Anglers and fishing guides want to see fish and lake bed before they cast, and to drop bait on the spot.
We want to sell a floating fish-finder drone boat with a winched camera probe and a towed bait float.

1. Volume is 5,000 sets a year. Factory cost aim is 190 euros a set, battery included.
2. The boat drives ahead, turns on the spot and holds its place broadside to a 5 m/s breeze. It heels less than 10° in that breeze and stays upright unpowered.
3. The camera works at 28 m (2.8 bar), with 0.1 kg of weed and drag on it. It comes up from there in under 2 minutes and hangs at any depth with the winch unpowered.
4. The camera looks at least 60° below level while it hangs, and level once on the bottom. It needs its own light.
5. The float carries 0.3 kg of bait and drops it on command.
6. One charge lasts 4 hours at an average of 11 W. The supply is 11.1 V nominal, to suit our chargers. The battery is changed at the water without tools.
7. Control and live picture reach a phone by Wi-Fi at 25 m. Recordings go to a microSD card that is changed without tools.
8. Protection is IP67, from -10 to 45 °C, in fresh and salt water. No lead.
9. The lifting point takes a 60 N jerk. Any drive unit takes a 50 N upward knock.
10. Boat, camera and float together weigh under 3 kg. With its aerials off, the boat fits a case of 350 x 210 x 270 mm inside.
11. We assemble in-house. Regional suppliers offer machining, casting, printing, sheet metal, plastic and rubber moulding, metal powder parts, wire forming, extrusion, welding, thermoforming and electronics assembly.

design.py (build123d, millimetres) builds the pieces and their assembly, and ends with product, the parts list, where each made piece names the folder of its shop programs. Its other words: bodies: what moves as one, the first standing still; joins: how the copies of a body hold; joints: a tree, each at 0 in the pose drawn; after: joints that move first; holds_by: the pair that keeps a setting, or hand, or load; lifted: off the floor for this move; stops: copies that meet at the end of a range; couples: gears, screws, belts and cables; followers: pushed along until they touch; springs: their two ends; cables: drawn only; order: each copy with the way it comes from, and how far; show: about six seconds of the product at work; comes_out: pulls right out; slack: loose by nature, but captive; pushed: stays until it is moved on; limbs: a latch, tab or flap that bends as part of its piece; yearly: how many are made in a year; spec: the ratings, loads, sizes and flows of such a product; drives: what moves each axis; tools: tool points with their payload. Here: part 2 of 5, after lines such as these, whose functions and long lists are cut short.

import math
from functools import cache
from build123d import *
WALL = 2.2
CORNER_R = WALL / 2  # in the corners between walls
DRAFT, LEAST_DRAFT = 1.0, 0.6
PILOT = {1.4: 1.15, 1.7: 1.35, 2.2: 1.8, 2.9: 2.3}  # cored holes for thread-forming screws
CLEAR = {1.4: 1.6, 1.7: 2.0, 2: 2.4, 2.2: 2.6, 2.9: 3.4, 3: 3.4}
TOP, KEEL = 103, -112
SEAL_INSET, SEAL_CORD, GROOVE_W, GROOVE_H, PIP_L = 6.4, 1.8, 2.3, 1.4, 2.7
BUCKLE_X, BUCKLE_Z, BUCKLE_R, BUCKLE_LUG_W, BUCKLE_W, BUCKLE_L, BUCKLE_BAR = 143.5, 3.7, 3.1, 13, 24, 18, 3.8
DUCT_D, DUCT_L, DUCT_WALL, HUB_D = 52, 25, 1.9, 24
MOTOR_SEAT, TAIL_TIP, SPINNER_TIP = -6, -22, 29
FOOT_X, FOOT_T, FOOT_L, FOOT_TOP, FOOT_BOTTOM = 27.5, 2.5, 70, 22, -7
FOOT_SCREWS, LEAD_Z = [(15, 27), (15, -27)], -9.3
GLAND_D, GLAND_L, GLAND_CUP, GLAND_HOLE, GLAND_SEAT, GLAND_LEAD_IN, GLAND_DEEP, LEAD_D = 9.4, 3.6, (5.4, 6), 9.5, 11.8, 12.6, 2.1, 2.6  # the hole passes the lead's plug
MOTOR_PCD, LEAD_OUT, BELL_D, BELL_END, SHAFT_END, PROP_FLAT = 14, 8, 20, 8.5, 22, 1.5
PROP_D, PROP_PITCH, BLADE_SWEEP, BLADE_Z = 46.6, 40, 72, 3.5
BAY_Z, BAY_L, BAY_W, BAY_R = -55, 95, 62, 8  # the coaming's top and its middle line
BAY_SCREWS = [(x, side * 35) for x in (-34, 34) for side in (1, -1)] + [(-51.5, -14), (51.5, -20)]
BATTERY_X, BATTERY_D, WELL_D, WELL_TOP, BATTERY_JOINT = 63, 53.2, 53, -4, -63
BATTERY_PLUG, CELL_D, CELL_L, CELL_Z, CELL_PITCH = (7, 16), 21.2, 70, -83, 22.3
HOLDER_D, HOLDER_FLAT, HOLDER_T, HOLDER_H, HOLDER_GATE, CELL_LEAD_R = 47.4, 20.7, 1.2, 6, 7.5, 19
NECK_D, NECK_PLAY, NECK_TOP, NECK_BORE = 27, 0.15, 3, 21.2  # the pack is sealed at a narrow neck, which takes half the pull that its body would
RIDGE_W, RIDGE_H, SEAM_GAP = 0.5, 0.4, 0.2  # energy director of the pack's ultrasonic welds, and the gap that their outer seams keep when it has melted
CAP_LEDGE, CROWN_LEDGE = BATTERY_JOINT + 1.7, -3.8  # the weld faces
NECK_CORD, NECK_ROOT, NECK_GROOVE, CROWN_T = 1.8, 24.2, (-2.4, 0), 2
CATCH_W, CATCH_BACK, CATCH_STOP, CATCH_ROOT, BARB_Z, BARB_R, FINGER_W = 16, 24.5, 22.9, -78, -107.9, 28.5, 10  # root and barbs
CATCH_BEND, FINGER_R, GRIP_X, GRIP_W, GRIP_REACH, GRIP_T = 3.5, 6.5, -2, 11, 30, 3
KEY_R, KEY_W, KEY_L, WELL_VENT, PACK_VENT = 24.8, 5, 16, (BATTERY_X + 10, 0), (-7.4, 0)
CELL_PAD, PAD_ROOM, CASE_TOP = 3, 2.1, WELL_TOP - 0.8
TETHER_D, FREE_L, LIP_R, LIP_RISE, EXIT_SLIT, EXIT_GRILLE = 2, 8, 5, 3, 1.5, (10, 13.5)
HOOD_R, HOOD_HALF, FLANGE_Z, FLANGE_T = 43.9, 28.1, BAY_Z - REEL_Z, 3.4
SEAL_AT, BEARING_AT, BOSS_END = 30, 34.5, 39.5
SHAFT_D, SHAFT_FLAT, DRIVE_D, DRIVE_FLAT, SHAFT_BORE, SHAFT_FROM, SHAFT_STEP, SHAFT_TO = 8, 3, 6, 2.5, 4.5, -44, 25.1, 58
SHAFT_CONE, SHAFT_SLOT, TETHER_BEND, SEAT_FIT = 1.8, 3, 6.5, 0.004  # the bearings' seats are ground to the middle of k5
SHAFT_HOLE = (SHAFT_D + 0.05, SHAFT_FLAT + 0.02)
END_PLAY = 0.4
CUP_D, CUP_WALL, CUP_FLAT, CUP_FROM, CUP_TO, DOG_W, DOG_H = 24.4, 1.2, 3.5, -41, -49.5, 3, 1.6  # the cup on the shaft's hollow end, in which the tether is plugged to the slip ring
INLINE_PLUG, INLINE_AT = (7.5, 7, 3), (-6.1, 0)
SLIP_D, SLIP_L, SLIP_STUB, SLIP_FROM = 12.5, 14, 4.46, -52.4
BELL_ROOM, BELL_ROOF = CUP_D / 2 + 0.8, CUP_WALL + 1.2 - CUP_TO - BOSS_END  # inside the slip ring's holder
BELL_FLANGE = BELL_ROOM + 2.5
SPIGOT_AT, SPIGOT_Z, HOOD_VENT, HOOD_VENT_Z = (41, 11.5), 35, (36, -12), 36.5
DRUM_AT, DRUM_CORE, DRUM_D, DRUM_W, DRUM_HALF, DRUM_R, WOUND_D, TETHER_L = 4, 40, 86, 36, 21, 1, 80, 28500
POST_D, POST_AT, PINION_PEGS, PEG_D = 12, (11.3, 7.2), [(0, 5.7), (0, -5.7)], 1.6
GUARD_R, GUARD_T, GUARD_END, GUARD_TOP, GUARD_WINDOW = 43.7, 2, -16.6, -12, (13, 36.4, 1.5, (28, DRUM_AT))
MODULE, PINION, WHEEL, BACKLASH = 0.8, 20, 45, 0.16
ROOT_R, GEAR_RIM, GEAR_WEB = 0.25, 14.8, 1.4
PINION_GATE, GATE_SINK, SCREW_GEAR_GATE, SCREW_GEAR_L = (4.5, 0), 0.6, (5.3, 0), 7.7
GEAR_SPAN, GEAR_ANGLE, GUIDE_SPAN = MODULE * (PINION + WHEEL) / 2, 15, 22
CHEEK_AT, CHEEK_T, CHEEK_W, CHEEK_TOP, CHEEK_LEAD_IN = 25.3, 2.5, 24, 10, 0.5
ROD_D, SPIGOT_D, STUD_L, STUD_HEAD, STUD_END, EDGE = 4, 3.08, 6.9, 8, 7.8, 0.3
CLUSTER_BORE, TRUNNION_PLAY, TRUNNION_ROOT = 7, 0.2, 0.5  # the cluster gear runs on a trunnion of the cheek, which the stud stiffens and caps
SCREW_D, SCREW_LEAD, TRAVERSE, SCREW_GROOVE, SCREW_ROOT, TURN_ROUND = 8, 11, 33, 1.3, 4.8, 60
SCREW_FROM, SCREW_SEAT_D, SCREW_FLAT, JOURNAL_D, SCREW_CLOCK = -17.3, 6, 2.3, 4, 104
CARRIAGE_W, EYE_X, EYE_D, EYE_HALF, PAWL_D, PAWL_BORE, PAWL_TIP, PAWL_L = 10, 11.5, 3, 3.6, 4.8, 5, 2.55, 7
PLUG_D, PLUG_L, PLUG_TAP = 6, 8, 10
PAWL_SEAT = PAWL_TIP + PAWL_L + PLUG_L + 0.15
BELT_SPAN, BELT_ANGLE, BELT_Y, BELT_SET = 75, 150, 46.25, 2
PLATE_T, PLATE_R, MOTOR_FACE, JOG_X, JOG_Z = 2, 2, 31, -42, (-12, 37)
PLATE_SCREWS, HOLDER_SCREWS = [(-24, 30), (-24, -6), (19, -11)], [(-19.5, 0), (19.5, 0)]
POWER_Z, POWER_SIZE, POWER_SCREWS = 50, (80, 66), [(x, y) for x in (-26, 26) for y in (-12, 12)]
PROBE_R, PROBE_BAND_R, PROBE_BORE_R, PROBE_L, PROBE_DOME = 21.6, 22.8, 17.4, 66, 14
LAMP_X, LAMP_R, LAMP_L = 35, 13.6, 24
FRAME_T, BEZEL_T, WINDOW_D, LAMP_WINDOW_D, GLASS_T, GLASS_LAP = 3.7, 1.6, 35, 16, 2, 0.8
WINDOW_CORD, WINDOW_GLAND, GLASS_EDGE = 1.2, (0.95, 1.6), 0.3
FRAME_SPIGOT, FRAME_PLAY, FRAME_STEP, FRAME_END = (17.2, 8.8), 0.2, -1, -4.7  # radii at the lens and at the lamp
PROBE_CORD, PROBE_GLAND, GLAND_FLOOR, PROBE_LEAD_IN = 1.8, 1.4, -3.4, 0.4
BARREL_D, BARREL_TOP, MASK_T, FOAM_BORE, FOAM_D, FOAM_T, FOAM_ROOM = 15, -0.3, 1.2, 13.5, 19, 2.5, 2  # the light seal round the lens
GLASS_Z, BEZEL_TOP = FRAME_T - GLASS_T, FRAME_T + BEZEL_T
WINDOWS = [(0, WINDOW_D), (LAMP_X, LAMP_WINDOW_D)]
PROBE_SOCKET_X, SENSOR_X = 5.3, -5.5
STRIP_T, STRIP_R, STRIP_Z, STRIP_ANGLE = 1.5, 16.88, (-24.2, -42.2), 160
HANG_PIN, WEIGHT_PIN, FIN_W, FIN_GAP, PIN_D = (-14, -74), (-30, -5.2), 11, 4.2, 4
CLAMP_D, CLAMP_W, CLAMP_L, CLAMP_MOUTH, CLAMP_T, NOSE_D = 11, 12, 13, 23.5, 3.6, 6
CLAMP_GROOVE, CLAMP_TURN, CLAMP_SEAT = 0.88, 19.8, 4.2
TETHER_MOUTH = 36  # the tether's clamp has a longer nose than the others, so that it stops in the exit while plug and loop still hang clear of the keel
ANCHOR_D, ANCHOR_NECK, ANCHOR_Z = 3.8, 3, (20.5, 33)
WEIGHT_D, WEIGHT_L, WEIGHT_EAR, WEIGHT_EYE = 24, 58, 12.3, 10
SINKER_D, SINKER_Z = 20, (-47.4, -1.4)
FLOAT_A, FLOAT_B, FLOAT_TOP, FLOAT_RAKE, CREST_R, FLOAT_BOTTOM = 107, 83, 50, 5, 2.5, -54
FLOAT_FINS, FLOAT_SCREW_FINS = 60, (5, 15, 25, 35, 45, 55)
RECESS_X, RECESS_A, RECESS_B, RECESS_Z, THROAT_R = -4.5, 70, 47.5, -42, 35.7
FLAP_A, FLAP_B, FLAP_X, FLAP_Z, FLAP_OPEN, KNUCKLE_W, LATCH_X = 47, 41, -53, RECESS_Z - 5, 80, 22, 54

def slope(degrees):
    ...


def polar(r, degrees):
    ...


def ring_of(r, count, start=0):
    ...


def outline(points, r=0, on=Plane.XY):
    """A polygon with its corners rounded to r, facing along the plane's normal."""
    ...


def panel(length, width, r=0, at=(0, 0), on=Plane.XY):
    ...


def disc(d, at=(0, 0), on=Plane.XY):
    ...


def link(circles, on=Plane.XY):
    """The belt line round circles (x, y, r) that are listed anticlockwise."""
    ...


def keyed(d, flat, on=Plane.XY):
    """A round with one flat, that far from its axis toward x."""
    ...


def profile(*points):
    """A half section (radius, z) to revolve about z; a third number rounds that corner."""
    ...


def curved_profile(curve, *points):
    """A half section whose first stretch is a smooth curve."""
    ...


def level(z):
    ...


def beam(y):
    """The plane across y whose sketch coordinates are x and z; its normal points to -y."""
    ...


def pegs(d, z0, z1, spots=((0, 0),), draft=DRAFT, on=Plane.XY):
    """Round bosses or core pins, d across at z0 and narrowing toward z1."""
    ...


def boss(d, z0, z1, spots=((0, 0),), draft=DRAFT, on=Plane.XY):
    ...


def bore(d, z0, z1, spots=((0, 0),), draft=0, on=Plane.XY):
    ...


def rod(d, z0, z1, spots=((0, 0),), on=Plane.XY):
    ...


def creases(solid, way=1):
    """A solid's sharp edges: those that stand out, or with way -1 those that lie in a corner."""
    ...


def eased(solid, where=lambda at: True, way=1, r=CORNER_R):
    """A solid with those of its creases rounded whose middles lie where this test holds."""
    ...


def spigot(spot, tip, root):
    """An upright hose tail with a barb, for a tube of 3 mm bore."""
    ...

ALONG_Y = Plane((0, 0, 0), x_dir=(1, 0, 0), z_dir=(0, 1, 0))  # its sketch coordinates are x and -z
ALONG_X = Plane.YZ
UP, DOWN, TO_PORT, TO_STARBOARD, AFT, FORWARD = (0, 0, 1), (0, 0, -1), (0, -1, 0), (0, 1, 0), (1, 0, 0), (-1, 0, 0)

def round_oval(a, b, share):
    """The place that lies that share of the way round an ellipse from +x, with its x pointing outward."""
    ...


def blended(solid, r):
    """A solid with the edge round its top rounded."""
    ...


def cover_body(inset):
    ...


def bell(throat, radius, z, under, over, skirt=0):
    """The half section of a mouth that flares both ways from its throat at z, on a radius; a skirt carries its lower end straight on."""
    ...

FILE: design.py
def make_tow_buckle():
    """Its pin lies along y at the origin, its bar at BUCKLE_L along x."""
    with BuildPart() as buckle:
        extrude(outline([(0, -BUCKLE_W / 2), (BUCKLE_L - 2, -BUCKLE_W / 2), (BUCKLE_L + 2, 4 - BUCKLE_W / 2), (BUCKLE_L + 2, BUCKLE_W / 2 - 4), (BUCKLE_L - 2, BUCKLE_W / 2), (0, BUCKLE_W / 2)]), 2, both=True, taper=2)
        extrude(panel(BUCKLE_L - 9, BUCKLE_W - 8, 1.5, (BUCKLE_L / 2 + 2.5, 0)), 2, both=True, taper=-2, mode=Mode.SUBTRACT)
        rod(2 * BUCKLE_R - 0.2, -BUCKLE_W / 2, BUCKLE_W / 2, on=ALONG_Y)
        extrude(panel(8, 9, at=(BUCKLE_L, 0)), 2, both=True, taper=-2, mode=Mode.SUBTRACT)
        rod(BUCKLE_BAR, -5, 5, [(BUCKLE_L, 0)], ALONG_Y)
        extrude(panel(8, BUCKLE_LUG_W + 0.6, at=(-0.3, 0)), 4, both=True, mode=Mode.SUBTRACT)
        bore(2.45, -BUCKLE_W / 2, BUCKLE_W / 2, on=ALONG_Y)
    return buckle.part


# ======== Battery. Its origin lies on its axis at the height of the seam.

CELLS = ring_of(CELL_PITCH / math.sqrt(3), 3)
PACK_BOARD_Z = CELL_Z + CELL_L - 0.5 + HOLDER_T


def weld_ridge(r, z, way):
    """An energy director."""
    return profile((r - RIDGE_W / 2, z), (r + RIDGE_W / 2, z), (r, z + way * RIDGE_H))


def make_battery_case():
    """Cap and crown are each welded to a ledge, behind a lip that centres them and keeps the flash in."""
    r, top, land, throat = BATTERY_D / 2, CASE_TOP, (NECK_D - NECK_PLAY) / 2, NECK_BORE / 2 - 1.4
    mouth = NECK_GROOVE[0] - SEAM_GAP
    with BuildPart() as case:
        revolve(profile((throat, CROWN_LEDGE), (NECK_BORE / 2 - 0.02, CROWN_LEDGE), (NECK_BORE / 2, mouth), (land, mouth), (land + 0.03, top, 0.8), (r - 1.3, top), (r - 0.52, top - 0.8), (r, BATTERY_JOINT),
                        (r - 1.05, BATTERY_JOINT), (r - 1.1, CAP_LEDGE), (r - 2.1, CAP_LEDGE), (r - 2.63, top - 2, 1), (throat + 0.05, top - 2)), Axis.Z)
        # the groove for the well's key
        extrude(panel(2.4, KEY_W + 3.6, at=(0.6 - KEY_R, 0), on=level(top - 1)), -KEY_L - 2, taper=LEAST_DRAFT)
        extrude(panel(4, KEY_W + 1, at=(-KEY_R - 1.4, 0), on=level(top)), -KEY_L - 1, taper=LEAST_DRAFT, mode=Mode.SUBTRACT)
    return case.part


def make_battery_crown():
    """Welded inside the case's neck, clear of the O-ring, it closes the ring's groove and carries the socket and the pack's vent."""
    (low, high), land, spigot = NECK_GROOVE, (NECK_D - NECK_PLAY) / 2, NECK_BORE / 2 - 0.05
    with BuildPart() as crown:
        revolve(profile((0, high + CROWN_T), (land - 0.6, high + CROWN_T), (land, high + 1), (land, high), (NECK_ROOT / 2, high), (NECK_ROOT / 2, low), (spigot, low), (spigot - 0.03, CROWN_LEDGE + 0.5),
                        (spigot - 0.3, CROWN_LEDGE), (spigot - 1.3, CROWN_LEDGE), (spigot - 1.4, high), (0, high)), Axis.Z)  # the spigot's chamfer leads it in and traps the flash
        revolve(weld_ridge(spigot - 0.8, CROWN_LEDGE, -1), Axis.Z)
        extrude(panel(*BATTERY_PLUG, 1, on=level(high)), CROWN_T, mode=Mode.SUBTRACT)
        bore(3, high, high + CROWN_T, [PACK_VENT])
    return crown.part


def make_cell_holder():
    """One on each end keeps the cells apart, off the board and in the middle of the case; their leads rise through its notches."""
    with BuildPart() as holder:
        boss(HOLDER_D, 0, HOLDER_H)
        for angle in (0, 120, 240):
            extrude(Rot(0, 0, angle) * panel(10, 30, at=(-HOLDER_FLAT - 5, 0)), HOLDER_H, taper=-DRAFT, mode=Mode.SUBTRACT)
            extrude(Rot(0, 0, angle) * panel(6, 12, at=(HOLDER_D / 2 - 1, 0), on=level(HOLDER_T)), HOLDER_H, taper=-DRAFT, mode=Mode.SUBTRACT)
        bore(CELL_D + 0.05, HOLDER_T, HOLDER_H, CELLS, -LEAST_DRAFT)
        bore(15, 0, HOLDER_T, CELLS)
        bore(8, 0, HOLDER_H, ring_of(CELL_LEAD_R - 1, 3, 60), -DRAFT)
        extrude(panel(2 * GATE_SINK, 4, at=(-HOLDER_FLAT, HOLDER_GATE)), HOLDER_H, taper=-DRAFT, mode=Mode.SUBTRACT)  # sinks the mark of the gate
    return holder.part


def catch_slots(grow=0.0):
    """The U-shaped gap that frees the catch from the cap's wall. Its back stops the catch at 2.2 mm, before it is overstrained."""
    deep = KEEL - CATCH_ROOT - 3
    with BuildPart() as slots:
        extrude(panel(10 + 2 * grow, CATCH_W + 3.6 + 2 * grow, at=(-CATCH_STOP - 5, 0), on=level(CATCH_ROOT + grow)), deep, taper=-LEAST_DRAFT)
        if not grow:
            extrude(panel(10, CATCH_W, at=(-CATCH_BACK - 5, 0), on=level(CATCH_ROOT)), deep, taper=LEAST_DRAFT, mode=Mode.SUBTRACT)
    return slots.part


def make_battery_cap():
    r, centred = BATTERY_D / 2, Pos(-BATTERY_X, 0)
    inside, rib_top = centred * cover_body(WALL), CELL_Z - PAD_ROOM
    with BuildPart() as room:  # the back of the catch's gap, the ribs under the cells and the wall are rounded into the floor
        rod(BATTERY_D + 10, BATTERY_JOINT + 3, KEEL)
        add(inside, mode=Mode.INTERSECT)
        add(catch_slots(1.8), mode=Mode.SUBTRACT)
        for angle in (0, 120, 240):
            extrude(Rot(0, 0, angle) * panel(22, 1.3, at=(15, 0), on=level(rib_top)), KEEL - CELL_Z, taper=-LEAST_DRAFT, mode=Mode.SUBTRACT)
        fillet([edge for edge in creases(room.part) if edge.center().Z < rib_top and math.hypot(edge.center().X, edge.center().Y) < r], 0.8)
        add(eased(inside & pegs(BATTERY_D - 4.6, BATTERY_JOINT + 2, KEEL, draft=0.8)[0], lambda at: at.Z < CATCH_ROOT), mode=Mode.INTERSECT)
    with BuildPart() as barbs:  # they catch on the keel cover on both sides of the finger notch
        revolve(profile((r + 0.1, BARB_Z), (BARB_R, BARB_Z), (BARB_R, BARB_Z + 0.8), (r + 0.3, BARB_Z + 5), (r + 0.1, BARB_Z + 5)), Axis.Z)
        extrude([panel(10, 2.4, at=(-r, side * (FINGER_W / 2 + 1.4)), on=level(BARB_Z)) for side in (1, -1)], 5, taper=DRAFT, mode=Mode.INTERSECT)
    with BuildPart() as lips:  # the face runs on into the finger notches
        extrude(panel(GRIP_W, 2 * GRIP_REACH, 2, (GRIP_X, 0), level(-88)), -24, taper=-DRAFT)
        add(centred * cover_body(0), mode=Mode.INTERSECT)
        add(Pos(0, 0, GRIP_T) * centred * cover_body(0), mode=Mode.SUBTRACT)
    with BuildPart() as cap:
        boss(BATTERY_D, BATTERY_JOINT - SEAM_GAP, KEEL, draft=-0.8)
        add(centred * cover_body(0), mode=Mode.INTERSECT)
        add(lips.part)
        # welding spigot, whose chamfer leads it in and traps the flash
        revolve(profile((0, BATTERY_JOINT - SEAM_GAP), (r - 1.1, BATTERY_JOINT - SEAM_GAP), (r - 1.15, CAP_LEDGE - 0.5), (r - 1.4, CAP_LEDGE), (0, CAP_LEDGE)), Axis.Z)
        add(room.part, mode=Mode.SUBTRACT)
        revolve(weld_ridge(r - 1.72, CAP_LEDGE, 1), Axis.Z)
        add(catch_slots(), mode=Mode.SUBTRACT)
        add(barbs.solids())
        add([p - centred * cover_body(0.7) for p in pegs(6, KEEL, -80, ring_of(16, 3, 0), 0)], mode=Mode.SUBTRACT)
    return cap.part


# ======== Thrusters

MOTOR_SCREWS = ring_of(MOTOR_PCD / 2, 3, 60)


def tail_cone(inset):
    r = HUB_D / 2 - inset
    return curved_profile([(r, MOTOR_SEAT), (r - 0.8, -11), (r - 2.6, -15.5 + inset / 3), (r - 5.6, -19.6 + inset * 0.7), (3 - inset / 2, TAIL_TIP + inset)], (0, TAIL_TIP + inset), (0, MOTOR_SEAT))


def lead_way():
    """The tunnel in the pylon, and the cup in which the lead is potted."""
    return pegs(3.3, FOOT_X, 8, [(0, LEAD_Z)], LEAST_DRAFT, ALONG_X) + pegs(GLAND_CUP[0], FOOT_X + GLAND_L, FOOT_X + GLAND_L - GLAND_CUP[1], [(0, LEAD_Z)], DRAFT, ALONG_X)


def make_right_duct():
    out, inner, end = DUCT_D / 2, DUCT_D / 2 - DUCT_WALL - 0.1, DUCT_L / 2
    half, front = FOOT_L / 2, FOOT_X - FOOT_T
    with BuildPart() as foot:  # widest and thickest at the mould's parting
        extrude(outline([(FOOT_TOP, MOTOR_SEAT), (FOOT_TOP - 0.6, half - 4), (FOOT_TOP - 4, half), (FOOT_BOTTOM + 9, half), (FOOT_BOTTOM + 0.6, half - 12), (FOOT_BOTTOM, MOTOR_SEAT),
                         (FOOT_BOTTOM + 0.4, 12 - half), (FOOT_BOTTOM + 9, -half), (FOOT_TOP - 4, -half), (FOOT_TOP - 0.4, 4 - half)], on=ALONG_X.offset(FOOT_X)), -FOOT_T - 1)
        extrude(outline([(FOOT_X, -half), (front + 0.12, -half), (front - 0.33, MOTOR_SEAT), (front + 0.08, half), (FOOT_X, half)], on=beam(0)), FOOT_TOP + 1, both=True, mode=Mode.INTERSECT)
    with BuildPart() as duct:
        revolve(profile((out, MOTOR_SEAT), (out - 0.25, end - 0.5), (out - 0.7, end), (inner + 0.7, end), (inner + 0.25, end - 0.5), (inner, MOTOR_SEAT),
                        (inner + 0.15, 0.5 - end), (inner + 0.6, -end), (out - 0.6, -end), (out - 0.15, 0.5 - end)), Axis.Z)
        revolve(tail_cone(0), Axis.Z)
        # three struts; the one toward the hull is a pylon that carries the leads
        for angle, thick in ((0, 5.8), (120, 2.6), (240, 2.6)):
            strut = outline([(-thick / 2, MOTOR_SEAT), (-thick / 2 + 0.2, 1.6 - end), (-thick / 5, 0.2 - end), (thick / 5, 0.2 - end), (thick / 2 - 0.2, 1.6 - end), (thick / 2, MOTOR_SEAT)], on=ALONG_X.offset(9))
            extrude(Rot(0, 0, angle) * strut, inner - 8.3)
        add(foot.part)
        # the spigot that carries the lead, and an O-ring, into the hull
        revolve(Plane((FOOT_X, 0, LEAD_Z), z_dir=(1, 0, 0)) * profile((0, 0), (GLAND_D / 2, 0), (GLAND_D / 2 - 0.03, GLAND_L - 0.5), (GLAND_D / 2 - 0.4, GLAND_L), (0, GLAND_L)), Axis((0, 0, LEAD_Z), (1, 0, 0)))
        with BuildPart(mode=Mode.PRIVATE) as hollow:
            revolve(tail_cone(1.8), Axis.Z)
            bore(6.9, MOTOR_SEAT, TAIL_TIP, MOTOR_SCREWS, -DRAFT)
        add(hollow.part, mode=Mode.SUBTRACT)
        bore(4.4, MOTOR_SEAT - 2, TAIL_TIP, MOTOR_SCREWS, -DRAFT)
        bore(CLEAR[2], MOTOR_SEAT - 2, MOTOR_SEAT, MOTOR_SCREWS)
        bore(2.5, TAIL_TIP, TAIL_TIP + 3)  # drain
        add(lead_way(), mode=Mode.SUBTRACT)
        bore(CLEAR[2.2], FOOT_X, front - 1, FOOT_SCREWS, on=ALONG_X)
    return duct.part


def make_left_duct():
    with BuildPart() as duct:
        add(make_right_duct())
        mirror(about=Plane.XZ, mode=Mode.REPLACE)
    return duct.part


def spinner(inset):
    r, foot = HUB_D / 2 - inset, MOTOR_SEAT + 0.8
    return curved_profile([(r - 0.15, 10), (r - 0.9, 15), (r - 2.7, 20), (r - 5.4 + inset / 4, 25 - inset / 3), (3.8 - inset / 4, SPINNER_TIP - inset)],
                          (0, SPINNER_TIP - inset), (0, foot), (r + (0.17 if inset else -0.17), foot), (r, BLADE_Z))


def blade_stations():
    """Along a blade's chord: angle, height of its middle on the helix, half thickness and tip radius."""
    shape = ((-0.5, 0.7, 3.2), (-0.36, 0.8, 0.8), (-0.18, 0.9, 0.1), (0, 0.95, 0), (0.18, 0.9, 0.1), (0.36, 0.8, 0.8), (0.5, 0.7, 3.2))
    return [(share * BLADE_SWEEP, BLADE_Z + share * BLADE_SWEEP * PROP_PITCH / 360, half, PROP_D / 2 - short) for share, half, short in shape]


def flush_holes(d=4):
    return pegs(d, 14, SPINNER_TIP, ring_of(7.4, 3, 60))


def make_right_propeller():
    with BuildPart() as blade:
        loft([Rot(0, 0, angle) * profile((11, z - half - 0.25), (tip, z - half * 0.8), (tip, z + half * 0.8), (11, z + half + 0.25)) for angle, z, half, tip in blade_stations()])
    with BuildPart() as hollow:
        revolve(spinner(1.5), Axis.Z)
        bore(6.8, BELL_END, SPINNER_TIP, draft=-DRAFT)
    with BuildPart() as propeller:
        revolve(spinner(0), Axis.Z)
        with PolarLocations(0, 3):
            add(blade.part)
        add(hollow.part, mode=Mode.SUBTRACT)
        extrude(keyed(4.36, PROP_FLAT + 0.18, level(BELL_END)), SHAFT_END + 0.3 - BELL_END, taper=0.7, mode=Mode.SUBTRACT)
        bore(CLEAR[2] - 0.2, SHAFT_END, SPINNER_TIP, draft=-DRAFT)
        bore(4.4, SHAFT_END + 4, SPINNER_TIP, draft=-DRAFT)
        add(flush_holes(), mode=Mode.SUBTRACT)
    return propeller.part


def make_left_propeller():
    with BuildPart() as propeller:
        add(make_right_propeller())
        mirror(about=Plane.XZ, mode=Mode.REPLACE)
    return propeller.part


# ======== Reel and line guide, all. Round pieces have their own z along the drum's axis and their flat toward x.

GEAR_WAY = Vector(math.sin(math.radians(GEAR_ANGLE)), 0, -math.cos(math.radians(GEAR_ANGLE)))
CLUSTER_AT, SCREW_AT = GEAR_WAY * GEAR_SPAN, GEAR_WAY * 2 * GEAR_SPAN
ROD_AT = SCREW_AT + Vector(GUIDE_SPAN, 0, 0)
MOTOR_AT = Vector(polar(BELT_SPAN, BELT_ANGLE)[0], 0, polar(BELT_SPAN, BELT_ANGLE)[1])
MOTOR_HOLES = [(MOTOR_AT.X + x, MOTOR_AT.Z + z) for x in (-9, 9) for z in (9, -24)]
TURN_POINTS = (DRUM_AT - TRAVERSE / 2, DRUM_AT + TRAVERSE / 2)
STROKE_ENDS = [end + way * SCREW_LEAD * TURN_ROUND / 720 for end, way in zip(TURN_POINTS, (1, -1))]
CARRIAGE_AT = TURN_POINTS[1] - SCREW_LEAD * (1 + (SCREW_CLOCK - GEAR_ANGLE) / 360)


def across(spots):
    """Spots given as x and z, for a feature that is drawn along y."""
    return [(x, -z) for x, z in spots]


def hood(wall):
    r = HOOD_R + wall
    with BuildPart() as body:
        extrude(link([(0, 0, r), (0.35 - r, -60, 1), (r - 0.35, -60, 1)], beam(0)), 40, both=True)
        extrude(panel(2 * r + 4, 2 * (HOOD_HALF + wall) + 1.6, BAY_R - 1 + wall, on=level(FLANGE_Z - 2)), 90, taper=0.55, mode=Mode.INTERSECT)
    return eased(body.part, lambda at: at.Z > FLANGE_Z, r=CORNER_R + wall)


def make_reel_housing():
    with BuildPart() as room:
        add(hood(0))
        boss(8, HOOD_VENT_Z - WALL, 10, [HOOD_VENT], -DRAFT)
        for x, z in ((CHEEK_W / 2 + 1.1, -24), (-CHEEK_W / 2 - 1.1, -24), (0, CHEEK_TOP + 0.3)):  # ribs that keep the cheeks from turning, and stop them in line with the shaft
            extrude([panel(1.1, 5, at=(x, side * (CHEEK_AT + 3.2)), on=level(z)) for side in (1, -1)], 75, taper=-LEAST_DRAFT, mode=Mode.SUBTRACT)
    with BuildPart() as housing:
        add(hood(WALL))
        split(bisect_by=level(FLANGE_Z))
        extrude(panel(BAY_L + 7, BAY_W + 7, BAY_R + 3.5, on=level(FLANGE_Z)), FLANGE_T, taper=2)
        for side, seat, spots in ((1, 13, PLATE_SCREWS), (-1, 16, HOLDER_SCREWS)):
            boss(seat + 5.6, side * BOSS_END, side * (HOOD_HALF + 1), draft=-DRAFT, on=ALONG_Y)
            boss(5.6, side * BOSS_END, side * (HOOD_HALF + 1), across(spots), -DRAFT, ALONG_Y)
        fillet(creases(housing.part, -1), CORNER_R)
        boss(8.4, FLANGE_Z, FLANGE_Z + FLANGE_T, BAY_SCREWS, 2)
        extrude(panel(BAY_L - 2.3, BAY_W - 2.3, BAY_R - 1.15, on=level(FLANGE_Z)), -2, taper=3)  # locates it in the coaming
        boss(5.8, POWER_Z, 34, POWER_SCREWS, -DRAFT)
        boss(12, HOOD_VENT_Z, 12, [HOOD_VENT], -DRAFT)  # seat of the membrane through which the hull breathes
        add(spigot(SPIGOT_AT, SPIGOT_Z, 14))
        add(room.part, mode=Mode.SUBTRACT)
        for side, shaft, seat, spots in ((1, DRIVE_D, 13, PLATE_SCREWS), (-1, SHAFT_D, 16, HOLDER_SCREWS)):
            on = Plane((0, 0, 0), z_dir=(0, side, 0))
            revolve(on * profile((0, HOOD_HALF - 1), (shaft / 2 + 0.4, HOOD_HALF - 1), (shaft / 2 + 0.4, SEAL_AT), (shaft / 2 + 3, SEAL_AT), (shaft / 2 + 3, BEARING_AT), (seat / 2 - 0.03, BEARING_AT),
                                 (seat / 2 - 0.03, BOSS_END - 0.4), (seat / 2 + 0.4, BOSS_END), (0, BOSS_END)), Axis.Y, mode=Mode.SUBTRACT)
            bore(PILOT[2.9], side * BOSS_END, side * (BOSS_END - 8.7), across(spots), on=ALONG_Y)
        groove = [panel(BAY_L + way * GROOVE_W, BAY_W + way * GROOVE_W, BAY_R + way * GROOVE_W / 2, on=level(FLANGE_Z)) for way in (1, -1)]
        extrude(groove[0] - groove[1], GROOVE_H, mode=Mode.SUBTRACT)
        bore(CLEAR[2.9], FLANGE_Z, FLANGE_Z + FLANGE_T, BAY_SCREWS)
        bore(PILOT[2.9], POWER_Z, POWER_Z - 8.7, POWER_SCREWS)
        bore(5, HOOD_VENT_Z, HOOD_VENT_Z - WALL, [HOOD_VENT])
        bore(1.7, SPIGOT_Z, 12, [SPIGOT_AT], -LEAST_DRAFT)
    return housing.part


def gear_outline(teeth, z):
    """Involute teeth of 20 degrees, one of them pointing along x."""
    pitch, involute = MODULE * teeth / 2, lambda a: math.tan(a) - a
    base, root, tip = pitch * math.cos(math.radians(20)), pitch - 1.25 * MODULE, pitch + MODULE
    half = lambda r: math.degrees((math.pi * MODULE - BACKLASH) / (4 * pitch) + involute(math.radians(20)) - involute(math.acos(min(base / r, 1))))
    start, edges = max(base, root), []
    for k in range(teeth):
        at = lambda r, side, more=0: Vector(*polar(r, 360 * (k + more) / teeth + side * half(r)), z)
        radii = (start, (start + tip) / 2, tip)
        edges += [Edge.make_three_point_arc(*(at(r, -1) for r in radii)), Edge.make_line(at(tip, -1), at(tip, 1)), Edge.make_three_point_arc(*(at(r, 1) for r in radii[::-1]))]
        gap = [at(start, 1), at(root, 1), at(root, -1, 1), at(start, -1, 1)] if start > root else [at(root, 1), at(root, -1, 1)]
        edges += [Edge.make_line(a, b) for a, b in zip(gap, gap[1:])]
    face = Face(Wire(edges))
    return face.fillet_2d(ROOT_R, [corner for corner in face.vertices() if math.hypot(corner.X, corner.Y) < root + 0.01])

def make_drum_half():
    core, flange, posts = DRUM_CORE / 2, DRUM_W / 2, [(POST_AT[0], side * POST_AT[1]) for side in (1, -1)]
    pins = [polar(core - 2.7, angle) for angle in (85, 205)]
    sockets, rim = [(x, -y) for x, y in pins], Vector(POST_AT) + Vector(POST_AT).normalized() * (POST_D / 2 - 0.1)
    with BuildPart() as drum:
        revolve(profile((core - 0.2, 0), (core, flange, DRUM_R), (DRUM_D / 2 - 0.6, flange + 0.2), (DRUM_D / 2, flange + 0.9), (DRUM_D / 2, flange + 2), (8.1, flange + 2), (7.8, DRUM_HALF), (0, DRUM_HALF),
                        (0, 0), (5.8, 0), (6, flange, DRUM_R), (core - 2, flange, DRUM_R), (core - 1.8, 0)), Axis.Z)
        for angle in (120, 240):
            extrude(Rot(0, 0, angle) * panel(core - 6, 1.5, at=(core / 2 + 2, 0), on=level(flange)), 3 - flange, taper=LEAST_DRAFT)
        boss(POST_D, 0, flange, posts, -LEAST_DRAFT)
        bore(POST_D - 3, 0, flange + 2, posts, LEAST_DRAFT)
        # it slides on the shaft's flat
        extrude(keyed(*SHAFT_HOLE, level(flange + 2)), -flange - 2, taper=-0.5, mode=Mode.SUBTRACT)
        extrude(keyed(*SHAFT_HOLE, level(flange + 2)), DRUM_HALF - flange - 2, taper=-20, mode=Mode.SUBTRACT)
        bore(PEG_D + 0.06, DRUM_HALF, DRUM_HALF - 2, PINION_PEGS)
        boss(4, 0, flange, pins + sockets, -LEAST_DRAFT)
        boss(1.9, 0, -1.8, pins)  # pegs that enter the other half
        bore(2, 0, 2.2, sockets)
        bore(9, flange, flange + 2, ring_of(31, 6, 30))  # drain holes
        bore(4, flange, flange + 2, ring_of(12.5, 3, 180)[:1] + [polar(12.5, side * 95) for side in (1, -1)])
        # the tether's way: round either post, and between the two into the shaft
        mouth = [POST_AT, (rim.X, rim.Y), (rim.X - 0.4 * rim.Y + 1, rim.Y + 0.4 * rim.X + 1), (core + 3, core)]
        extrude(outline(mouth + [(x, -y) for x, y in mouth[::-1]]) - [disc(POST_D - 0.2, post) for post in posts], 1.3, mode=Mode.SUBTRACT)
        extrude(panel(5, SHAFT_SLOT, at=(4.5, 0)), 2.3, mode=Mode.SUBTRACT)
    return drum.part


def make_drum_pinion():
    with BuildPart() as pinion:
        extrude(gear_outline(PINION, 0), -4)
        boss(11.6, -4, -8)
        boss(PEG_D, 0, 1.7, PINION_PEGS, 0)  # bonded into the drum, so that both flats lie in line for the shaft
        extrude(keyed(*SHAFT_HOLE), -8, mode=Mode.SUBTRACT)
        extrude(keyed(*SHAFT_HOLE, level(-7.2)), -0.8, taper=-30, mode=Mode.SUBTRACT)
        bore(3.6, -8, GATE_SINK - 8, [PINION_GATE], 10)  # sinks the mark of the gate under the running face
    return pinion.part


def wheel_web(hub, face, holes):
    """Thins a wheel to a pierced web, which lies flat on the sintering tray."""
    web, middle = math.copysign(GEAR_WEB, face), (hub + GEAR_RIM) / 2
    revolve(profile((hub, face), (hub + 0.1, web, 0.4), (GEAR_RIM - 0.1, web, 0.4), (GEAR_RIM, face)), Axis.Z, mode=Mode.SUBTRACT)
    bore(GEAR_RIM - hub - 2, 0, web, ring_of(middle, holes, 180))


def make_cluster_gear():
    with BuildPart() as gear:
        extrude(gear_outline(WHEEL, 0), -3.4)
        extrude(gear_outline(PINION, -3.4), -4.2)
        wheel_web(9, -3.4, 12)
        bore(CLUSTER_BORE, 0, -7.6)
        bore(STUD_HEAD + 0.4, 0, -1.2)
        bore(CLUSTER_BORE + 2 * TRUNNION_ROOT, -7.6, -6.6, draft=45)  # clears the trunnion's root
    return gear.part


def make_screw_gear():
    with BuildPart() as gear:
        extrude(gear_outline(WHEEL, 0), 3.5)
        wheel_web(5, 3.5, 5)
        extrude(link([(0, 0, 4.6), (*SCREW_GEAR_GATE, 1.2)], level(SCREW_GEAR_L)), GEAR_WEB - SCREW_GEAR_L, taper=-DRAFT)  # its nose takes the gate, clear of the screw's shoulder
        extrude(keyed(SCREW_SEAT_D + 0.06, SCREW_FLAT + 0.03), SCREW_GEAR_L, mode=Mode.SUBTRACT)
    return gear.part


CHEEK_FOOT = [(ROD_AT.X + 5.5, -45), (ROD_AT.X + 5.5, -56.5), (7, -56.5)]


def cheek_holes(shaft):
    """The shaft comes in from the face at z = 0."""
    for spot, d in ((Vector(), shaft + 0.3), (CLUSTER_AT, 3), (SCREW_AT, JOURNAL_D + 0.2), (ROD_AT, 3)):
        bore(d, 0, CHEEK_T, [(spot.X, -spot.Z)])
    bore(shaft + 0.3 + 2 * CHEEK_LEAD_IN, 0, 1, draft=45)


def make_reel_cheek():
    half, trunnion = CHEEK_W / 2, across([(CLUSTER_AT.X, CLUSTER_AT.Z)])
    with BuildPart() as cheek:
        extrude(outline(across([(-half, CHEEK_TOP), (half, CHEEK_TOP), (half, -28), *CHEEK_FOOT, (-half, -34)]), 3), CHEEK_T)
        rod(CLUSTER_BORE - TRUNNION_PLAY, CHEEK_T, CHEEK_T + STUD_L, trunnion)
        fillet(creases(cheek.part, -1), TRUNNION_ROOT)
        chamfer(cheek.edges().sort_by(Axis.Z)[-1], EDGE)
        bore(3, CHEEK_T, CHEEK_T + STUD_L, trunnion)
        cheek_holes(SHAFT_D)
    return cheek.part


def guard_window():
    on = Plane((0, 20, -CHEEK_AT), x_dir=(1, 0, 0), z_dir=(0, 1, 0))
    long, wide, r, (x, y) = GUARD_WINDOW
    return Solid.extrude_taper(panel(long, wide, r, (x, -y), on), (0, 50, 0), -LEAST_DRAFT)


def make_drum_guard():
    """The starboard cheek. With the hood, its cradle runs round both flanges at half the tether's thickness, so that slack turns stay on the drum; it also carries the drum until the shaft is in."""
    half, deep, out = CHEEK_W / 2, GUARD_END - CHEEK_AT, GUARD_R + GUARD_T
    cheek = outline(across([(-half, CHEEK_TOP), (half, CHEEK_TOP), (half, -25), (ROD_AT.X + 3.5, -25), *CHEEK_FOOT, (-22, -43), (-ROD_AT.X - 3.5, -30), (-ROD_AT.X - 3.5, -25), (-half, -25)]), 2)
    with BuildPart() as cradle:
        boss(2 * out, 0, deep, draft=LEAST_DRAFT)
        bore(2 * GUARD_R, 0, deep, draft=-LEAST_DRAFT)
        extrude(panel(2 * HOOD_R - 0.5, 50, at=(0, 25 - GUARD_TOP)), deep, taper=LEAST_DRAFT, mode=Mode.INTERSECT)
    with BuildPart() as root:  # rounds the cradle into the cheek
        revolve(profile((GUARD_R - 2, 1), (GUARD_R - 2, 0), (GUARD_R - 0.2, 0, GUARD_T / 2), (GUARD_R + 0.2, -2), (out - 0.2, -2), (out + 0.2, 0, GUARD_T / 2), (out + 2, 0), (out + 2, 1)), Axis.Z)
        extrude(cheek, 2, both=True, mode=Mode.INTERSECT)
    with BuildPart() as guard:
        extrude(cheek, CHEEK_T)
        add([cradle.part, root.part])
        add(guard_window(), mode=Mode.SUBTRACT)
        cheek_holes(DRIVE_D)
    return guard.part


def make_guide_carriage():
    """Its y points down: the pawl goes in from below, and the tether runs through the eye. The rod only keeps it from turning, in an open fork."""
    with BuildPart() as carriage:
        for way in (1, -1):
            boss(11.8, 0, way * CARRIAGE_W / 2)
            extrude(link([(GUIDE_SPAN - 1, 0, 4.2), (GUIDE_SPAN + 1, 0, 4.2)]), way * 2, taper=DRAFT)
            extrude(panel(GUIDE_SPAN, 3, at=(GUIDE_SPAN / 2, 0)), way * 1.8, taper=DRAFT)
        rod(CARRIAGE_W - 0.4, 0, PAWL_SEAT, on=ALONG_Y)
        rod(8, -EYE_HALF, EYE_HALF, [(EYE_X, 0)], ALONG_Y)
        bore(SCREW_D + 0.25, -CARRIAGE_W / 2, CARRIAGE_W / 2)
        extrude(link([(GUIDE_SPAN - 0.8, 0, ROD_D / 2 + 0.15), (GUIDE_SPAN + 8, 0, ROD_D / 2 + 0.15)]), 3, both=True, mode=Mode.SUBTRACT)
        extrude(panel(4, 10, at=(GUIDE_SPAN + 5, 0)), 3, both=True, mode=Mode.SUBTRACT)
        bore(PAWL_BORE, 0, PAWL_SEAT, on=ALONG_Y)
        bore(PLUG_D, PAWL_SEAT - PLUG_TAP, PAWL_SEAT, on=ALONG_Y)  # tapped M6 for the pawl's plug
        revolve(Pos(EYE_X, 0) * Rot(-90, 0, 0) * bell(EYE_D, LIP_R, 0, EYE_HALF, EYE_HALF), Axis((EYE_X, 0, 0), (0, 1, 0)), mode=Mode.SUBTRACT)
    return carriage.part


def shaft_profile(steps, edge=EDGE):
    """A turned outline from steps (d, from z, to z), with its two ends chamfered."""
    points = [p for d, z0, z1 in steps for p in ((d / 2, z0), (d / 2, z1))]
    (r0, z0), (r1, z1) = points[0], points[-1]
    return profile((0, z0), (r0 - edge, z0), (r0, z0 + edge), *points[1:-1], (r1, z1 - edge), (r1 - edge, z1), (0, z1))


CLIP_D, CLIP_W, DRIVE_CLIP_D, DRIVE_CLIP_W = 7, 0.95, 5, 0.75  # DIN 6799 grooves
DRIVE_CLIP_AT = BOSS_END + END_PLAY
SHAFT_FLATS = ((CUP_FLAT, SHAFT_FROM, CUP_FROM), (SHAFT_FLAT, 0.2 - CHEEK_AT, SHAFT_STEP), (DRIVE_FLAT, BELT_Y + 3, SHAFT_TO))  # both cheeks run on the round
SHAFT_ROUNDS = [(SHAFT_D + SEAT_FIT, -BOSS_END, -BEARING_AT), (SHAFT_D, 0.5 - BEARING_AT, SHAFT_STEP - SHAFT_CONE), (DRIVE_D, SHAFT_STEP, BEARING_AT - 0.5), (DRIVE_D + SEAT_FIT, BEARING_AT, DRIVE_CLIP_AT)]


def shaft_slot(less=0.0):
    return link([(0, z, SHAFT_SLOT / 2 - less) for z in (DRUM_AT - SHAFT_SLOT, DRUM_AT)], ALONG_X.offset(1))


def make_reel_shaft():
    with BuildPart() as shaft:
        revolve(shaft_profile([(SHAFT_D, SHAFT_FROM, -BOSS_END - CLIP_W), (CLIP_D, -BOSS_END - CLIP_W, -BOSS_END), *SHAFT_ROUNDS,
                               (DRIVE_CLIP_D, DRIVE_CLIP_AT, DRIVE_CLIP_AT + DRIVE_CLIP_W), (DRIVE_D, DRIVE_CLIP_AT + DRIVE_CLIP_W, SHAFT_TO)]), Axis.Z)
        revolve(profile((0, SHAFT_FROM), (SHAFT_BORE / 2, SHAFT_FROM), (SHAFT_BORE / 2, DRUM_AT + 2), (0, DRUM_AT + 2 + SHAFT_BORE / 2 * slope(20))), Axis.Z, mode=Mode.SUBTRACT)
        for flat, start, end in SHAFT_FLATS:
            extrude(panel(4, 10, at=(flat + 2, 0), on=level(start)), end - start, mode=Mode.SUBTRACT)
        extrude(shaft_slot(), 4, mode=Mode.SUBTRACT)
    return shaft.part


def make_guide_rod():
    end = CHEEK_AT + CHEEK_T
    with BuildPart() as guide:
        revolve(shaft_profile([(SPIGOT_D, -end, -CHEEK_AT), (ROD_D, -CHEEK_AT, CHEEK_AT), (SPIGOT_D, CHEEK_AT, end)]), Axis.Z)
    return guide.part


def make_gear_stud():
    with BuildPart() as stud:
        revolve(shaft_profile([(SPIGOT_D, -CHEEK_T, STUD_L), (STUD_HEAD, STUD_L, STUD_END)]), Axis.Z)
    return stud.part


PLATE_DRUM_LEG = [(-12, JOG_Z[0]), (-5, -17), (26, -17), (26, 6), (-16, JOG_Z[1])]
PLATE_MOTOR_LEG = [(MOTOR_AT.X + 15.5, JOG_Z[1]), (MOTOR_AT.X + 15.5, MOTOR_AT.Z + 15), (MOTOR_AT.X - 15.5, MOTOR_AT.Z + 15), (MOTOR_AT.X - 15.5, MOTOR_AT.Z - 30), (MOTOR_AT.X + 10, JOG_Z[0])]
PLATE_HOLES = [(11.6, [(0, 0)]), (11, [(MOTOR_AT.X, MOTOR_AT.Z)]), (CLEAR[3], PLATE_SCREWS)]


def belt_slot(x, z, on=Plane.XY):
    """The gearmotor slides in four of these: inward to take the belt off, outward to tension it."""
    along, rise = polar(BELT_SET, BELT_ANGLE)
    return link([(x + way * along, z + way * rise, CLEAR[3] / 2) for way in (1, -1)], on)


def make_motor_plate():
    """Joggled, so that the gearmotor lies near the centre line. It also keeps the drive bearing in its seat."""
    t, left, right = PLATE_T, JOG_X - PLATE_T / 2, JOG_X + PLATE_T / 2
    with BuildPart() as plate:
        with BuildSketch(level(-30)) as section:
            Polygon((-90, MOTOR_FACE), (right, MOTOR_FACE), (right, BOSS_END), (40, BOSS_END), (40, BOSS_END + t), (left, BOSS_END + t), (left, MOTOR_FACE + t), (-90, MOTOR_FACE + t), align=None)
            for x, y, r in ((right, MOTOR_FACE, PLATE_R + t), (left, MOTOR_FACE + t, PLATE_R), (right, BOSS_END, PLATE_R), (left, BOSS_END + t, PLATE_R + t)):
                fillet(section.vertices().sort_by_distance((x, y, 0))[0], r)
        extrude(amount=100)
        extrude(outline(PLATE_DRUM_LEG + PLATE_MOTOR_LEG, 2, beam(0)), 50, both=True, mode=Mode.INTERSECT)
        for d, spots in PLATE_HOLES:
            bore(d, 20, 50, across(spots), on=ALONG_Y)
        extrude([belt_slot(x, z, beam(MOTOR_FACE)) for x, z in MOTOR_HOLES], -PLATE_T, mode=Mode.SUBTRACT)
    return plate.part


def dog_notches():
    return [Solid.extrude_taper(panel(DOG_W + 0.2, 4, at=(0, side * CUP_D / 2), on=level(CUP_TO)), (0, 0, DOG_H + 0.3), DRAFT) for side in (1, -1)]


def make_plug_cup():
    """It turns with the shaft, and holds the plug between tether and slip ring with 35 mm of slack in each lead."""
    r, floor = CUP_D / 2, CUP_FROM - CUP_WALL
    with BuildPart() as cup:
        revolve(profile((0, CUP_FROM), (r - 0.15, CUP_FROM), (r, CUP_TO), (r - CUP_WALL, CUP_TO), (r - CUP_WALL - 0.13, floor), (5.4, floor), (5.3, SHAFT_FROM), (0, SHAFT_FROM)), Axis.Z)
        extrude(panel(*INLINE_PLUG[:2], at=INLINE_AT, on=level(floor)), SHAFT_FROM - floor, taper=DRAFT)  # the plug's bed
        extrude(keyed(SHAFT_D + 0.06, CUP_FLAT + 0.03, level(CUP_FROM)), SHAFT_FROM - CUP_FROM, mode=Mode.SUBTRACT)
        bore(SHAFT_D + 0.7, CUP_FROM, CUP_FROM - 0.3, draft=45)
        add(dog_notches(), mode=Mode.SUBTRACT)
    return cup.part


def make_plug_lid():
    """Bonded to the slip ring's rotor, it is turned by two loose dogs, so that the slip ring comes away with its holder and can be unplugged."""
    r, back = CUP_D / 2, CUP_TO - CUP_WALL
    with BuildPart() as lid:
        rod(CUP_D, CUP_TO, back)
        extrude([panel(DOG_W, 1.5, at=(0, side * (r - 0.95)), on=level(CUP_TO)) for side in (1, -1)], DOG_H, taper=DRAFT)
        boss(SLIP_STUB + 3, back, SLIP_FROM + END_PLAY)
        bore(SLIP_STUB + 0.08, CUP_TO, SLIP_FROM)
    return lid.part


def make_slip_ring_holder():
    """A bell over the plug cup. Its feet fit over the housing's screw bosses."""
    room, roof, end, wall, r = BELL_ROOM, BELL_ROOF, 0.75 * SLIP_L - SLIP_FROM - BOSS_END, 1.5, 0.8
    with BuildPart() as holder:
        extrude(link([(*HOLDER_SCREWS[0], 4.2), (0, 0, BELL_FLANGE)]) + link([(0, 0, BELL_FLANGE), (*HOLDER_SCREWS[1], 4.2)]), 1.8)
        revolve(profile((0, 0), (BELL_FLANGE - 0.1, 0), (BELL_FLANGE - 0.1, 1.8), (room + 1.45, 1.8, r), (room + 1.25, roof + wall, r + wall), (SLIP_D / 2 + 1.8, roof + wall, r), (SLIP_D / 2 + 1.6, end), (0, end)), Axis.Z)
        boss(8.2, 0, -1.2, HOLDER_SCREWS)
        bore(5.85, 0, -1.2, HOLDER_SCREWS, -3)
        add(blended(pegs(2 * room, 0, roof)[0], r), mode=Mode.SUBTRACT)
        bore(SLIP_D + 0.3, roof, end, draft=LEAST_DRAFT)
        bore(SLIP_D + 1.3, roof, roof + 0.6, draft=45)
        bore(CLEAR[2.9], 0, 2, HOLDER_SCREWS)
    return holder.part


# ======== Camera probe, its clamps and its weight

def teardrop(r, lamp_r, z):
    return link([(0, 0, r), (LAMP_X, 0, lamp_r)], level(z))


def round_spigot(grow, z):
    return teardrop(*(r + grow for r in FRAME_SPIGOT), z)


LENS_SCREWS = ring_of(20.4, 8, 22.5)
BEZEL_SCREWS, WEB_SCREWS = [*LENS_SCREWS[1:-1], (27, 14.2), (27, -14.2)], [LENS_SCREWS[0], LENS_SCREWS[-1]]  # the two between the windows end in the frame
CAMERA_SCREWS, CAMERA_Z, LINK_SCREWS, LINK_Z = [(0, 12), (0, -12)], -23, [(-10, -5.5), (14.5, 5.5)], -44  # a socket spanner passes them to the nut of the M8 socket
LAMP_SCREWS, LAMP_Z = [(LAMP_X - 10, 5.5), (LAMP_X - 10, -5.5)], -6.6


def probe_body(inset):
    r, shoulder = PROBE_R - inset, PROBE_DOME - PROBE_L
    with BuildPart() as body:
        revolve(curved_profile([(r - 0.6, shoulder), (r - 2, shoulder - 6 + inset / 3), (r - 5 + inset / 4, shoulder - 11 + inset * 0.7), (13.5 - inset / 4, inset - PROBE_L)],
                               (0, inset - PROBE_L), (0, 0), (r, 0)), Axis.Z)
        with BuildPart(mode=Mode.PRIVATE) as lobe:
            extrude(teardrop(r - 0.2, LAMP_R - 0.4 - inset, 0), shoulder + 2 + inset, taper=0.7)
            drop = inset * math.sqrt(2)
            extrude(outline([(LAMP_X + LAMP_R + 5, 5 - LAMP_L + drop), (LAMP_X + LAMP_R + 5, -60), (LAMP_X + LAMP_R + LAMP_L - 60 - drop, -60)], on=beam(0)), 30, both=True, mode=Mode.SUBTRACT)
        add(lobe.part)
    return body.part


def fin_gap():
    near, far = FIN_GAP / 2 - 0.15, FIN_GAP / 2 + 0.4
    return Solid.extrude(outline([(-8, near), (-58, far), (-58, -far), (-8, -near)]), (0, 0, -82))


def make_probe_body():
    wall = PROBE_R - PROBE_BORE_R
    with BuildPart() as room:
        add(probe_body(wall))
        for spots, top in ((CAMERA_SCREWS, CAMERA_Z), (LINK_SCREWS, LINK_Z), (LAMP_SCREWS, LAMP_Z)):
            bore(3.7, top, -PROBE_L, spots, -DRAFT)
        for side in (1, -1):
            extrude(panel(1.3, 6, at=(0, side * 15.5), on=level(CAMERA_Z - 1)), -PROBE_L - CAMERA_Z, taper=-LEAST_DRAFT, mode=Mode.SUBTRACT)
    with BuildPart() as fin:
        extrude(outline([(-FIN_W / 2, 0), (FIN_W / 2, 0), (FIN_W / 2 - 0.75, -80), (0.75 - FIN_W / 2, -80)], on=ALONG_X), -36)
        add(fin_gap(), mode=Mode.SUBTRACT)
        extrude(curved_profile([(-35, 0), (-33.8, -11), (-29, -26), (-24.6, -46), (-21.5, -64), (-18.6, -76.5)], (-15.5, -79), (-11.5, -78.6), (-9.4, -75.5), (-9, -60), (-9, 0)),
                10, both=True, mode=Mode.INTERSECT)
        bore(PIN_D + 0.1, -10, 10, [(x, -z) for x, z in (HANG_PIN, WEIGHT_PIN)], on=ALONG_Y)
    with BuildPart() as body:
        add(probe_body(0))
        extrude(teardrop(PROBE_BAND_R, LAMP_R, 0), -7, taper=DRAFT)
        extrude(panel(2.4, 40.2, at=(11, 0)), -35, taper=DRAFT)  # a rib on each flank, where the lamp's lobe begins
        add(fin.part)
        add(room.part, mode=Mode.SUBTRACT)
        # the bore for the frame's spigot, the O-ring's gland and its lead-in
        for grow, floor in ((FRAME_PLAY, FRAME_END - 0.3), (PROBE_GLAND - 0.01, GLAND_FLOOR)):
            loft([round_spigot(grow, floor), round_spigot(grow - floor * slope(LEAST_DRAFT), 0)], ruled=True, mode=Mode.SUBTRACT)
        loft([round_spigot(PROBE_GLAND - 0.05, 1.1 * FRAME_STEP), round_spigot(PROBE_GLAND + PROBE_LEAD_IN, 0)], ruled=True, mode=Mode.SUBTRACT)
        bore(PILOT[1.4] + 0.05, 0, -5.5, BEZEL_SCREWS, 0.7)
        for spots, top in ((CAMERA_SCREWS, CAMERA_Z), (LINK_SCREWS, LINK_Z), (LAMP_SCREWS, LAMP_Z)):
            bore(PILOT[1.7] + 0.07, top, top - 7.5, spots, 0.7)
        bore(8.2, -PROBE_L, wall - PROBE_L, [(PROBE_SOCKET_X, 0)])
        bore(5, -PROBE_L, wall - PROBE_L, [(SENSOR_X, 0)])
    return body.part


def make_window_frame():
    """Each window lies on a ledge, with an O-ring round its edge. A mask under the lens window, in carbon black, keeps the lamp's light from the lens."""
    (room, deep), under, collar = WINDOW_GLAND, BARREL_TOP - MASK_T, BARREL_D / 2 + FOAM_ROOM
    with BuildPart() as frame:
        extrude(teardrop(PROBE_BAND_R - 0.1, LAMP_R - 0.1, 0), FRAME_T, taper=DRAFT)
        # the step that pushes the O-ring past its lead-in, and the spigot with its chamfer
        loft([round_spigot(PROBE_GLAND - FRAME_PLAY, 0), round_spigot(PROBE_GLAND - FRAME_PLAY - 0.1, FRAME_STEP)], ruled=True)
        loft([round_spigot(0.02, FRAME_STEP), round_spigot(-0.02, FRAME_END + 0.6), round_spigot(-0.35, FRAME_END)], ruled=True)
        loft([round_spigot(-1.35, FRAME_END), round_spigot(-1.45, -0.8)], ruled=True, mode=Mode.SUBTRACT)
        # ledges, and glands with their lead-ins
        for (x, d), ledge, floor in zip(WINDOWS, (1.8, 1), (BARREL_TOP, -1)):
            bore(d + 2 * room, FRAME_T, FRAME_T - deep, [(x, 0)])
            bore(d + 2 * room + 0.5, FRAME_T, FRAME_T - 0.5, [(x, 0)], 30)
            bore(d + 0.3, FRAME_T, GLASS_Z, [(x, 0)])
            bore(d - 2 * ledge, FRAME_T, floor, [(x, 0)])
        # the mask, and the collar that squeezes the light seal against the lens barrel
        revolve(profile((0, BARREL_TOP), (FRAME_SPIGOT[0] - 0.7, BARREL_TOP), (FRAME_SPIGOT[0] - 0.8, under), (collar + 1.2, under), (collar + 1.1, under - FOAM_T - 0.3), (collar + 0.2, under - FOAM_T - 0.3),
                        (collar + 0.03, under - FOAM_T), (collar, under), (0, under)), Axis.Z)
        bore(BARREL_D + 1, under, BARREL_TOP)
        bore(CLEAR[1.4], 0, FRAME_T, BEZEL_SCREWS, -LEAST_DRAFT)
        bore(PILOT[1.4] + 0.05, FRAME_T, 0.2, WEB_SCREWS, 0.7)
    return frame.part


def make_light_seal():
    with BuildPart() as seal:
        rod(FOAM_D, 0, FOAM_T)
        bore(FOAM_BORE, 0, FOAM_T)
    return seal.part


def make_trim_strip():
    """Bonded to the probe's wall behind the camera, it leaves the probe just afloat, and level once its weight has landed. Its steel is not magnetic, for the compass beside it."""
    section = [(r, z) for r, ends in ((STRIP_R, STRIP_Z), (STRIP_R - STRIP_T, STRIP_Z[::-1])) for z in ends]
    with BuildPart() as strip:
        revolve(profile(*section).rotate(Axis.Z, 180 - STRIP_ANGLE / 2), Axis.Z, STRIP_ANGLE)
    return strip.part


def make_probe_bezel():
    """It laps over both windows, and closes the glands of their O-rings."""
    with BuildPart() as bezel:
        extrude(teardrop(PROBE_BAND_R - 0.3, LAMP_R - 0.3, FRAME_T), BEZEL_T, taper=3)
        chamfer(bezel.edges().group_by(Axis.Z)[-1], 0.2)
        for x, d in WINDOWS:
            bore(d - 2 * GLASS_LAP, FRAME_T, BEZEL_TOP, [(x, 0)], -20)
        revolve(profile((22.3, BEZEL_TOP - 0.6), (23.5, BEZEL_TOP - 0.6), (23.7, BEZEL_TOP + 1), (22.1, BEZEL_TOP + 1)).rotate(Axis.Z, -48), Axis.Z, 96, mode=Mode.SUBTRACT)  # groove between lens ring and lamp shield
        bore(CLEAR[1.4], FRAME_T, BEZEL_TOP, BEZEL_SCREWS + WEB_SCREWS)
        bore(2.7, BEZEL_TOP, BEZEL_TOP - 0.6, BEZEL_SCREWS + WEB_SCREWS, 45)
    return bezel.part


def clamp_groove(length):
    """In through the nose, and out in a wide bend on either side of the screw."""
    r, half = TETHER_BEND, TETHER_D / 2 + 0.05
    on_bend = lambda radius, degrees: Vector(r, CLAMP_TURN) + Vector(polar(radius, 180 + degrees))
    mouth, fork = Vector(0, length + 1), math.degrees(math.acos(r / (r + half)))
    with BuildSketch(beam(0)) as groove:
        with BuildLine():
            Polyline(on_bend(r + half, fork), mouth, mouth + Vector(half, 0), on_bend(r - half, 0))
            ThreePointArc(*(on_bend(r - half, angle) for angle in (0, 45, 90)))
            Line(on_bend(r - half, 90), on_bend(r + half, 90))
            ThreePointArc(*(on_bend(r + half, angle) for angle in (90, 60, fork)))
        make_face()
        mirror(about=Plane.YZ)
    return groove.sketch


def clamp_half(length):
    """Its pin lies along y at the origin. The cable enters from z through the nose and leaves at the side; two halves squeeze it by 12%."""
    middle = [(0, -CLAMP_L)]
    with BuildPart() as half:
        extrude(link([(0, 0, 4.2), (0, CLAMP_L, 3.4)], beam(0)), -CLAMP_T / 2, taper=2)
        extrude(link([(0, CLAMP_L, CLAMP_D / 2), (0, CLAMP_MOUTH - 5.5, 3.4)], beam(0)), -2.4, taper=2)
        revolve(profile((0, CLAMP_L + 4), (NOSE_D / 2 - 0.2, CLAMP_L + 4), (NOSE_D / 2, CLAMP_MOUTH - 2), (NOSE_D / 2, length - 0.4), (NOSE_D / 2 - 0.4, length), (0, length)), Axis.Z, 180)
        boss(CLAMP_D - 0.4, 2, CLAMP_W / 2 - 2, middle, 2, ALONG_Y)
        boss(CLAMP_D - 3.5, 2, CLAMP_W / 2, middle, 2, ALONG_Y)
        # the cable's groove, a peg that enters the other half, and the seat of the nut or of the screw's head
        extrude(clamp_groove(length), CLAMP_GROOVE, dir=TO_STARBOARD, mode=Mode.SUBTRACT)
        bore(3.4, length, length - 1.6, draft=30)  # eases the cable where it leaves the nose
        boss(1.4, 0, -0.9, [(2, -5.6)], 3, ALONG_Y)
        bore(1.55, 0, 1.1, [(-2, -5.6)], 3, ALONG_Y)
        extrude(outline([(x, CLAMP_L + z) for x, z in ring_of(4.05 / math.sqrt(3), 6)], on=beam(CLAMP_SEAT)), -2, taper=-DRAFT, mode=Mode.SUBTRACT)
        bore(CLEAR[2] - 0.1, 0, CLAMP_SEAT, middle, on=ALONG_Y)
        bore(PIN_D + 0.5, 0, CLAMP_T, on=ALONG_Y)
    return half.part


def make_clamp_half():
    """For the weight's line: teeth in its groove enter the braid."""
    teeth = [(0, -CLAMP_TURN - 1), *((side * (TETHER_BEND + x), -CLAMP_TURN - z) for side in (1, -1) for x, z in (polar(TETHER_BEND, angle) for angle in (212, 236)))]
    with BuildPart() as half:
        add(clamp_half(CLAMP_MOUTH))
        boss(1.2, CLAMP_GROOVE, 0.3, teeth, 35, ALONG_Y)
    return half.part


def anchor_profile(less=0.0):
    """A half section of the chamber in the nose of the tether's clamp. Its three square shoulders bear the pull."""
    (low, high), r, neck = ANCHOR_Z, ANCHOR_D / 2 - less, ANCHOR_NECK / 2 - less
    necks = [low + (high - low) * k / 3 for k in (1, 2)]
    return profile((0, low + less), (r, low + less), *(p for z in necks for p in ((r, z - 0.6), (neck, z - 0.55), (neck, z + 0.6), (r, z + 0.65))), (r, high - 0.05), (0, high))


def make_tether_clamp_half():
    with BuildPart() as half:
        add(clamp_half(TETHER_MOUTH))
        revolve(anchor_profile(), Axis.Z, mode=Mode.SUBTRACT)
    return half.part


WEIGHT_SCREWS = ring_of(WEIGHT_EAR, 3, 270)


def weight_profile(inset):
    r = WEIGHT_D / 2 - inset
    return curved_profile([(r - 0.5, r - WEIGHT_L + inset), (r - 2, 5.8 - WEIGHT_L + inset / 2), (r - 5.5, 1.8 - WEIGHT_L + inset * 0.85), (2, inset - WEIGHT_L)], (0, inset - WEIGHT_L), (0, 0), (r, 0))


def make_weight_jacket():
    with BuildPart() as room:
        revolve(weight_profile(1.4), Axis.Z)
        for angle in (45, 135):  # the core stands on these ribs
            extrude(Rot(0, 0, angle) * panel(WEIGHT_D, 1.1, on=level(SINKER_Z[0])), -12, taper=-LEAST_DRAFT, mode=Mode.SUBTRACT)
        fillet([edge for edge in creases(room.part) if edge.center().Z < SINKER_Z[0] - 1], 0.5)
    with BuildPart() as jacket:
        revolve(weight_profile(0), Axis.Z)
        boss(4.6, 0, -9, WEIGHT_SCREWS)
        for angle in (45, 135):  # prongs that bite the bottom
            r = WEIGHT_D / 2 - 1
            prong = outline([(-r, 10 - WEIGHT_L), (0.5 - r, -WEIGHT_L - 6), (2 - r, -WEIGHT_L - 6), (0, -WEIGHT_L - 0.6), (r - 2, -WEIGHT_L - 6), (r - 0.5, -WEIGHT_L - 6), (r, 10 - WEIGHT_L)], on=beam(0))
            with BuildPart(mode=Mode.PRIVATE) as blade:
                extrude(prong, 2, both=True)
                extrude(panel(30, 1.8, on=level(10 - WEIGHT_L)), -17, taper=DRAFT, mode=Mode.INTERSECT)
            add(Rot(0, 0, angle) * blade.part)
        add(room.part, mode=Mode.SUBTRACT)
        bore(PILOT[1.7], 0, -7, WEIGHT_SCREWS)
    return jacket.part


def make_weight_core():
    with BuildPart() as core:
        rod(SINKER_D, *SINKER_Z)
    return core.part


def make_weight_lid():
    with BuildPart() as lid:
        rod(WEIGHT_D, 0, 2)
        rod(4.6, 0, 2, WEIGHT_SCREWS)
        rod(WEIGHT_D - 3.1, -1, 0)
        for side in (1, -1):
            with BuildPart(mode=Mode.PRIVATE) as cheek:
                extrude(link([(0, WEIGHT_EYE, 4.6), (-6.5, 1, 0.5), (6.5, 1, 0.5)], beam(0)), 8, both=True)
                extrude(panel(16, 2.6, at=(0, side * (FIN_GAP / 2 + 1.3))), 16, taper=DRAFT, mode=Mode.INTERSECT)
            add(cheek.part)
        bore(PIN_D + 0.1, -8, 8, [(0, -WEIGHT_EYE)], on=ALONG_Y)
        bore(CLEAR[1.7], 0, 2, WEIGHT_SCREWS)
    return lid.part


# ======== Bait float

def fin_place(k):
    return round_oval(FLOAT_A - 6.5, FLOAT_B - 6.5, k / FLOAT_FINS)


FLOAT_SCREWS = [tuple(fin_place(k).origin + fin_place(k).x_dir * 1.8)[:2] for k in FLOAT_SCREW_FINS]
SERVO_Z, SERVO_GLAND, SERVO_SCREWS = RECESS_Z + 10, 1.15, [(LATCH_X, 8.5), (LATCH_X, -19.5)]
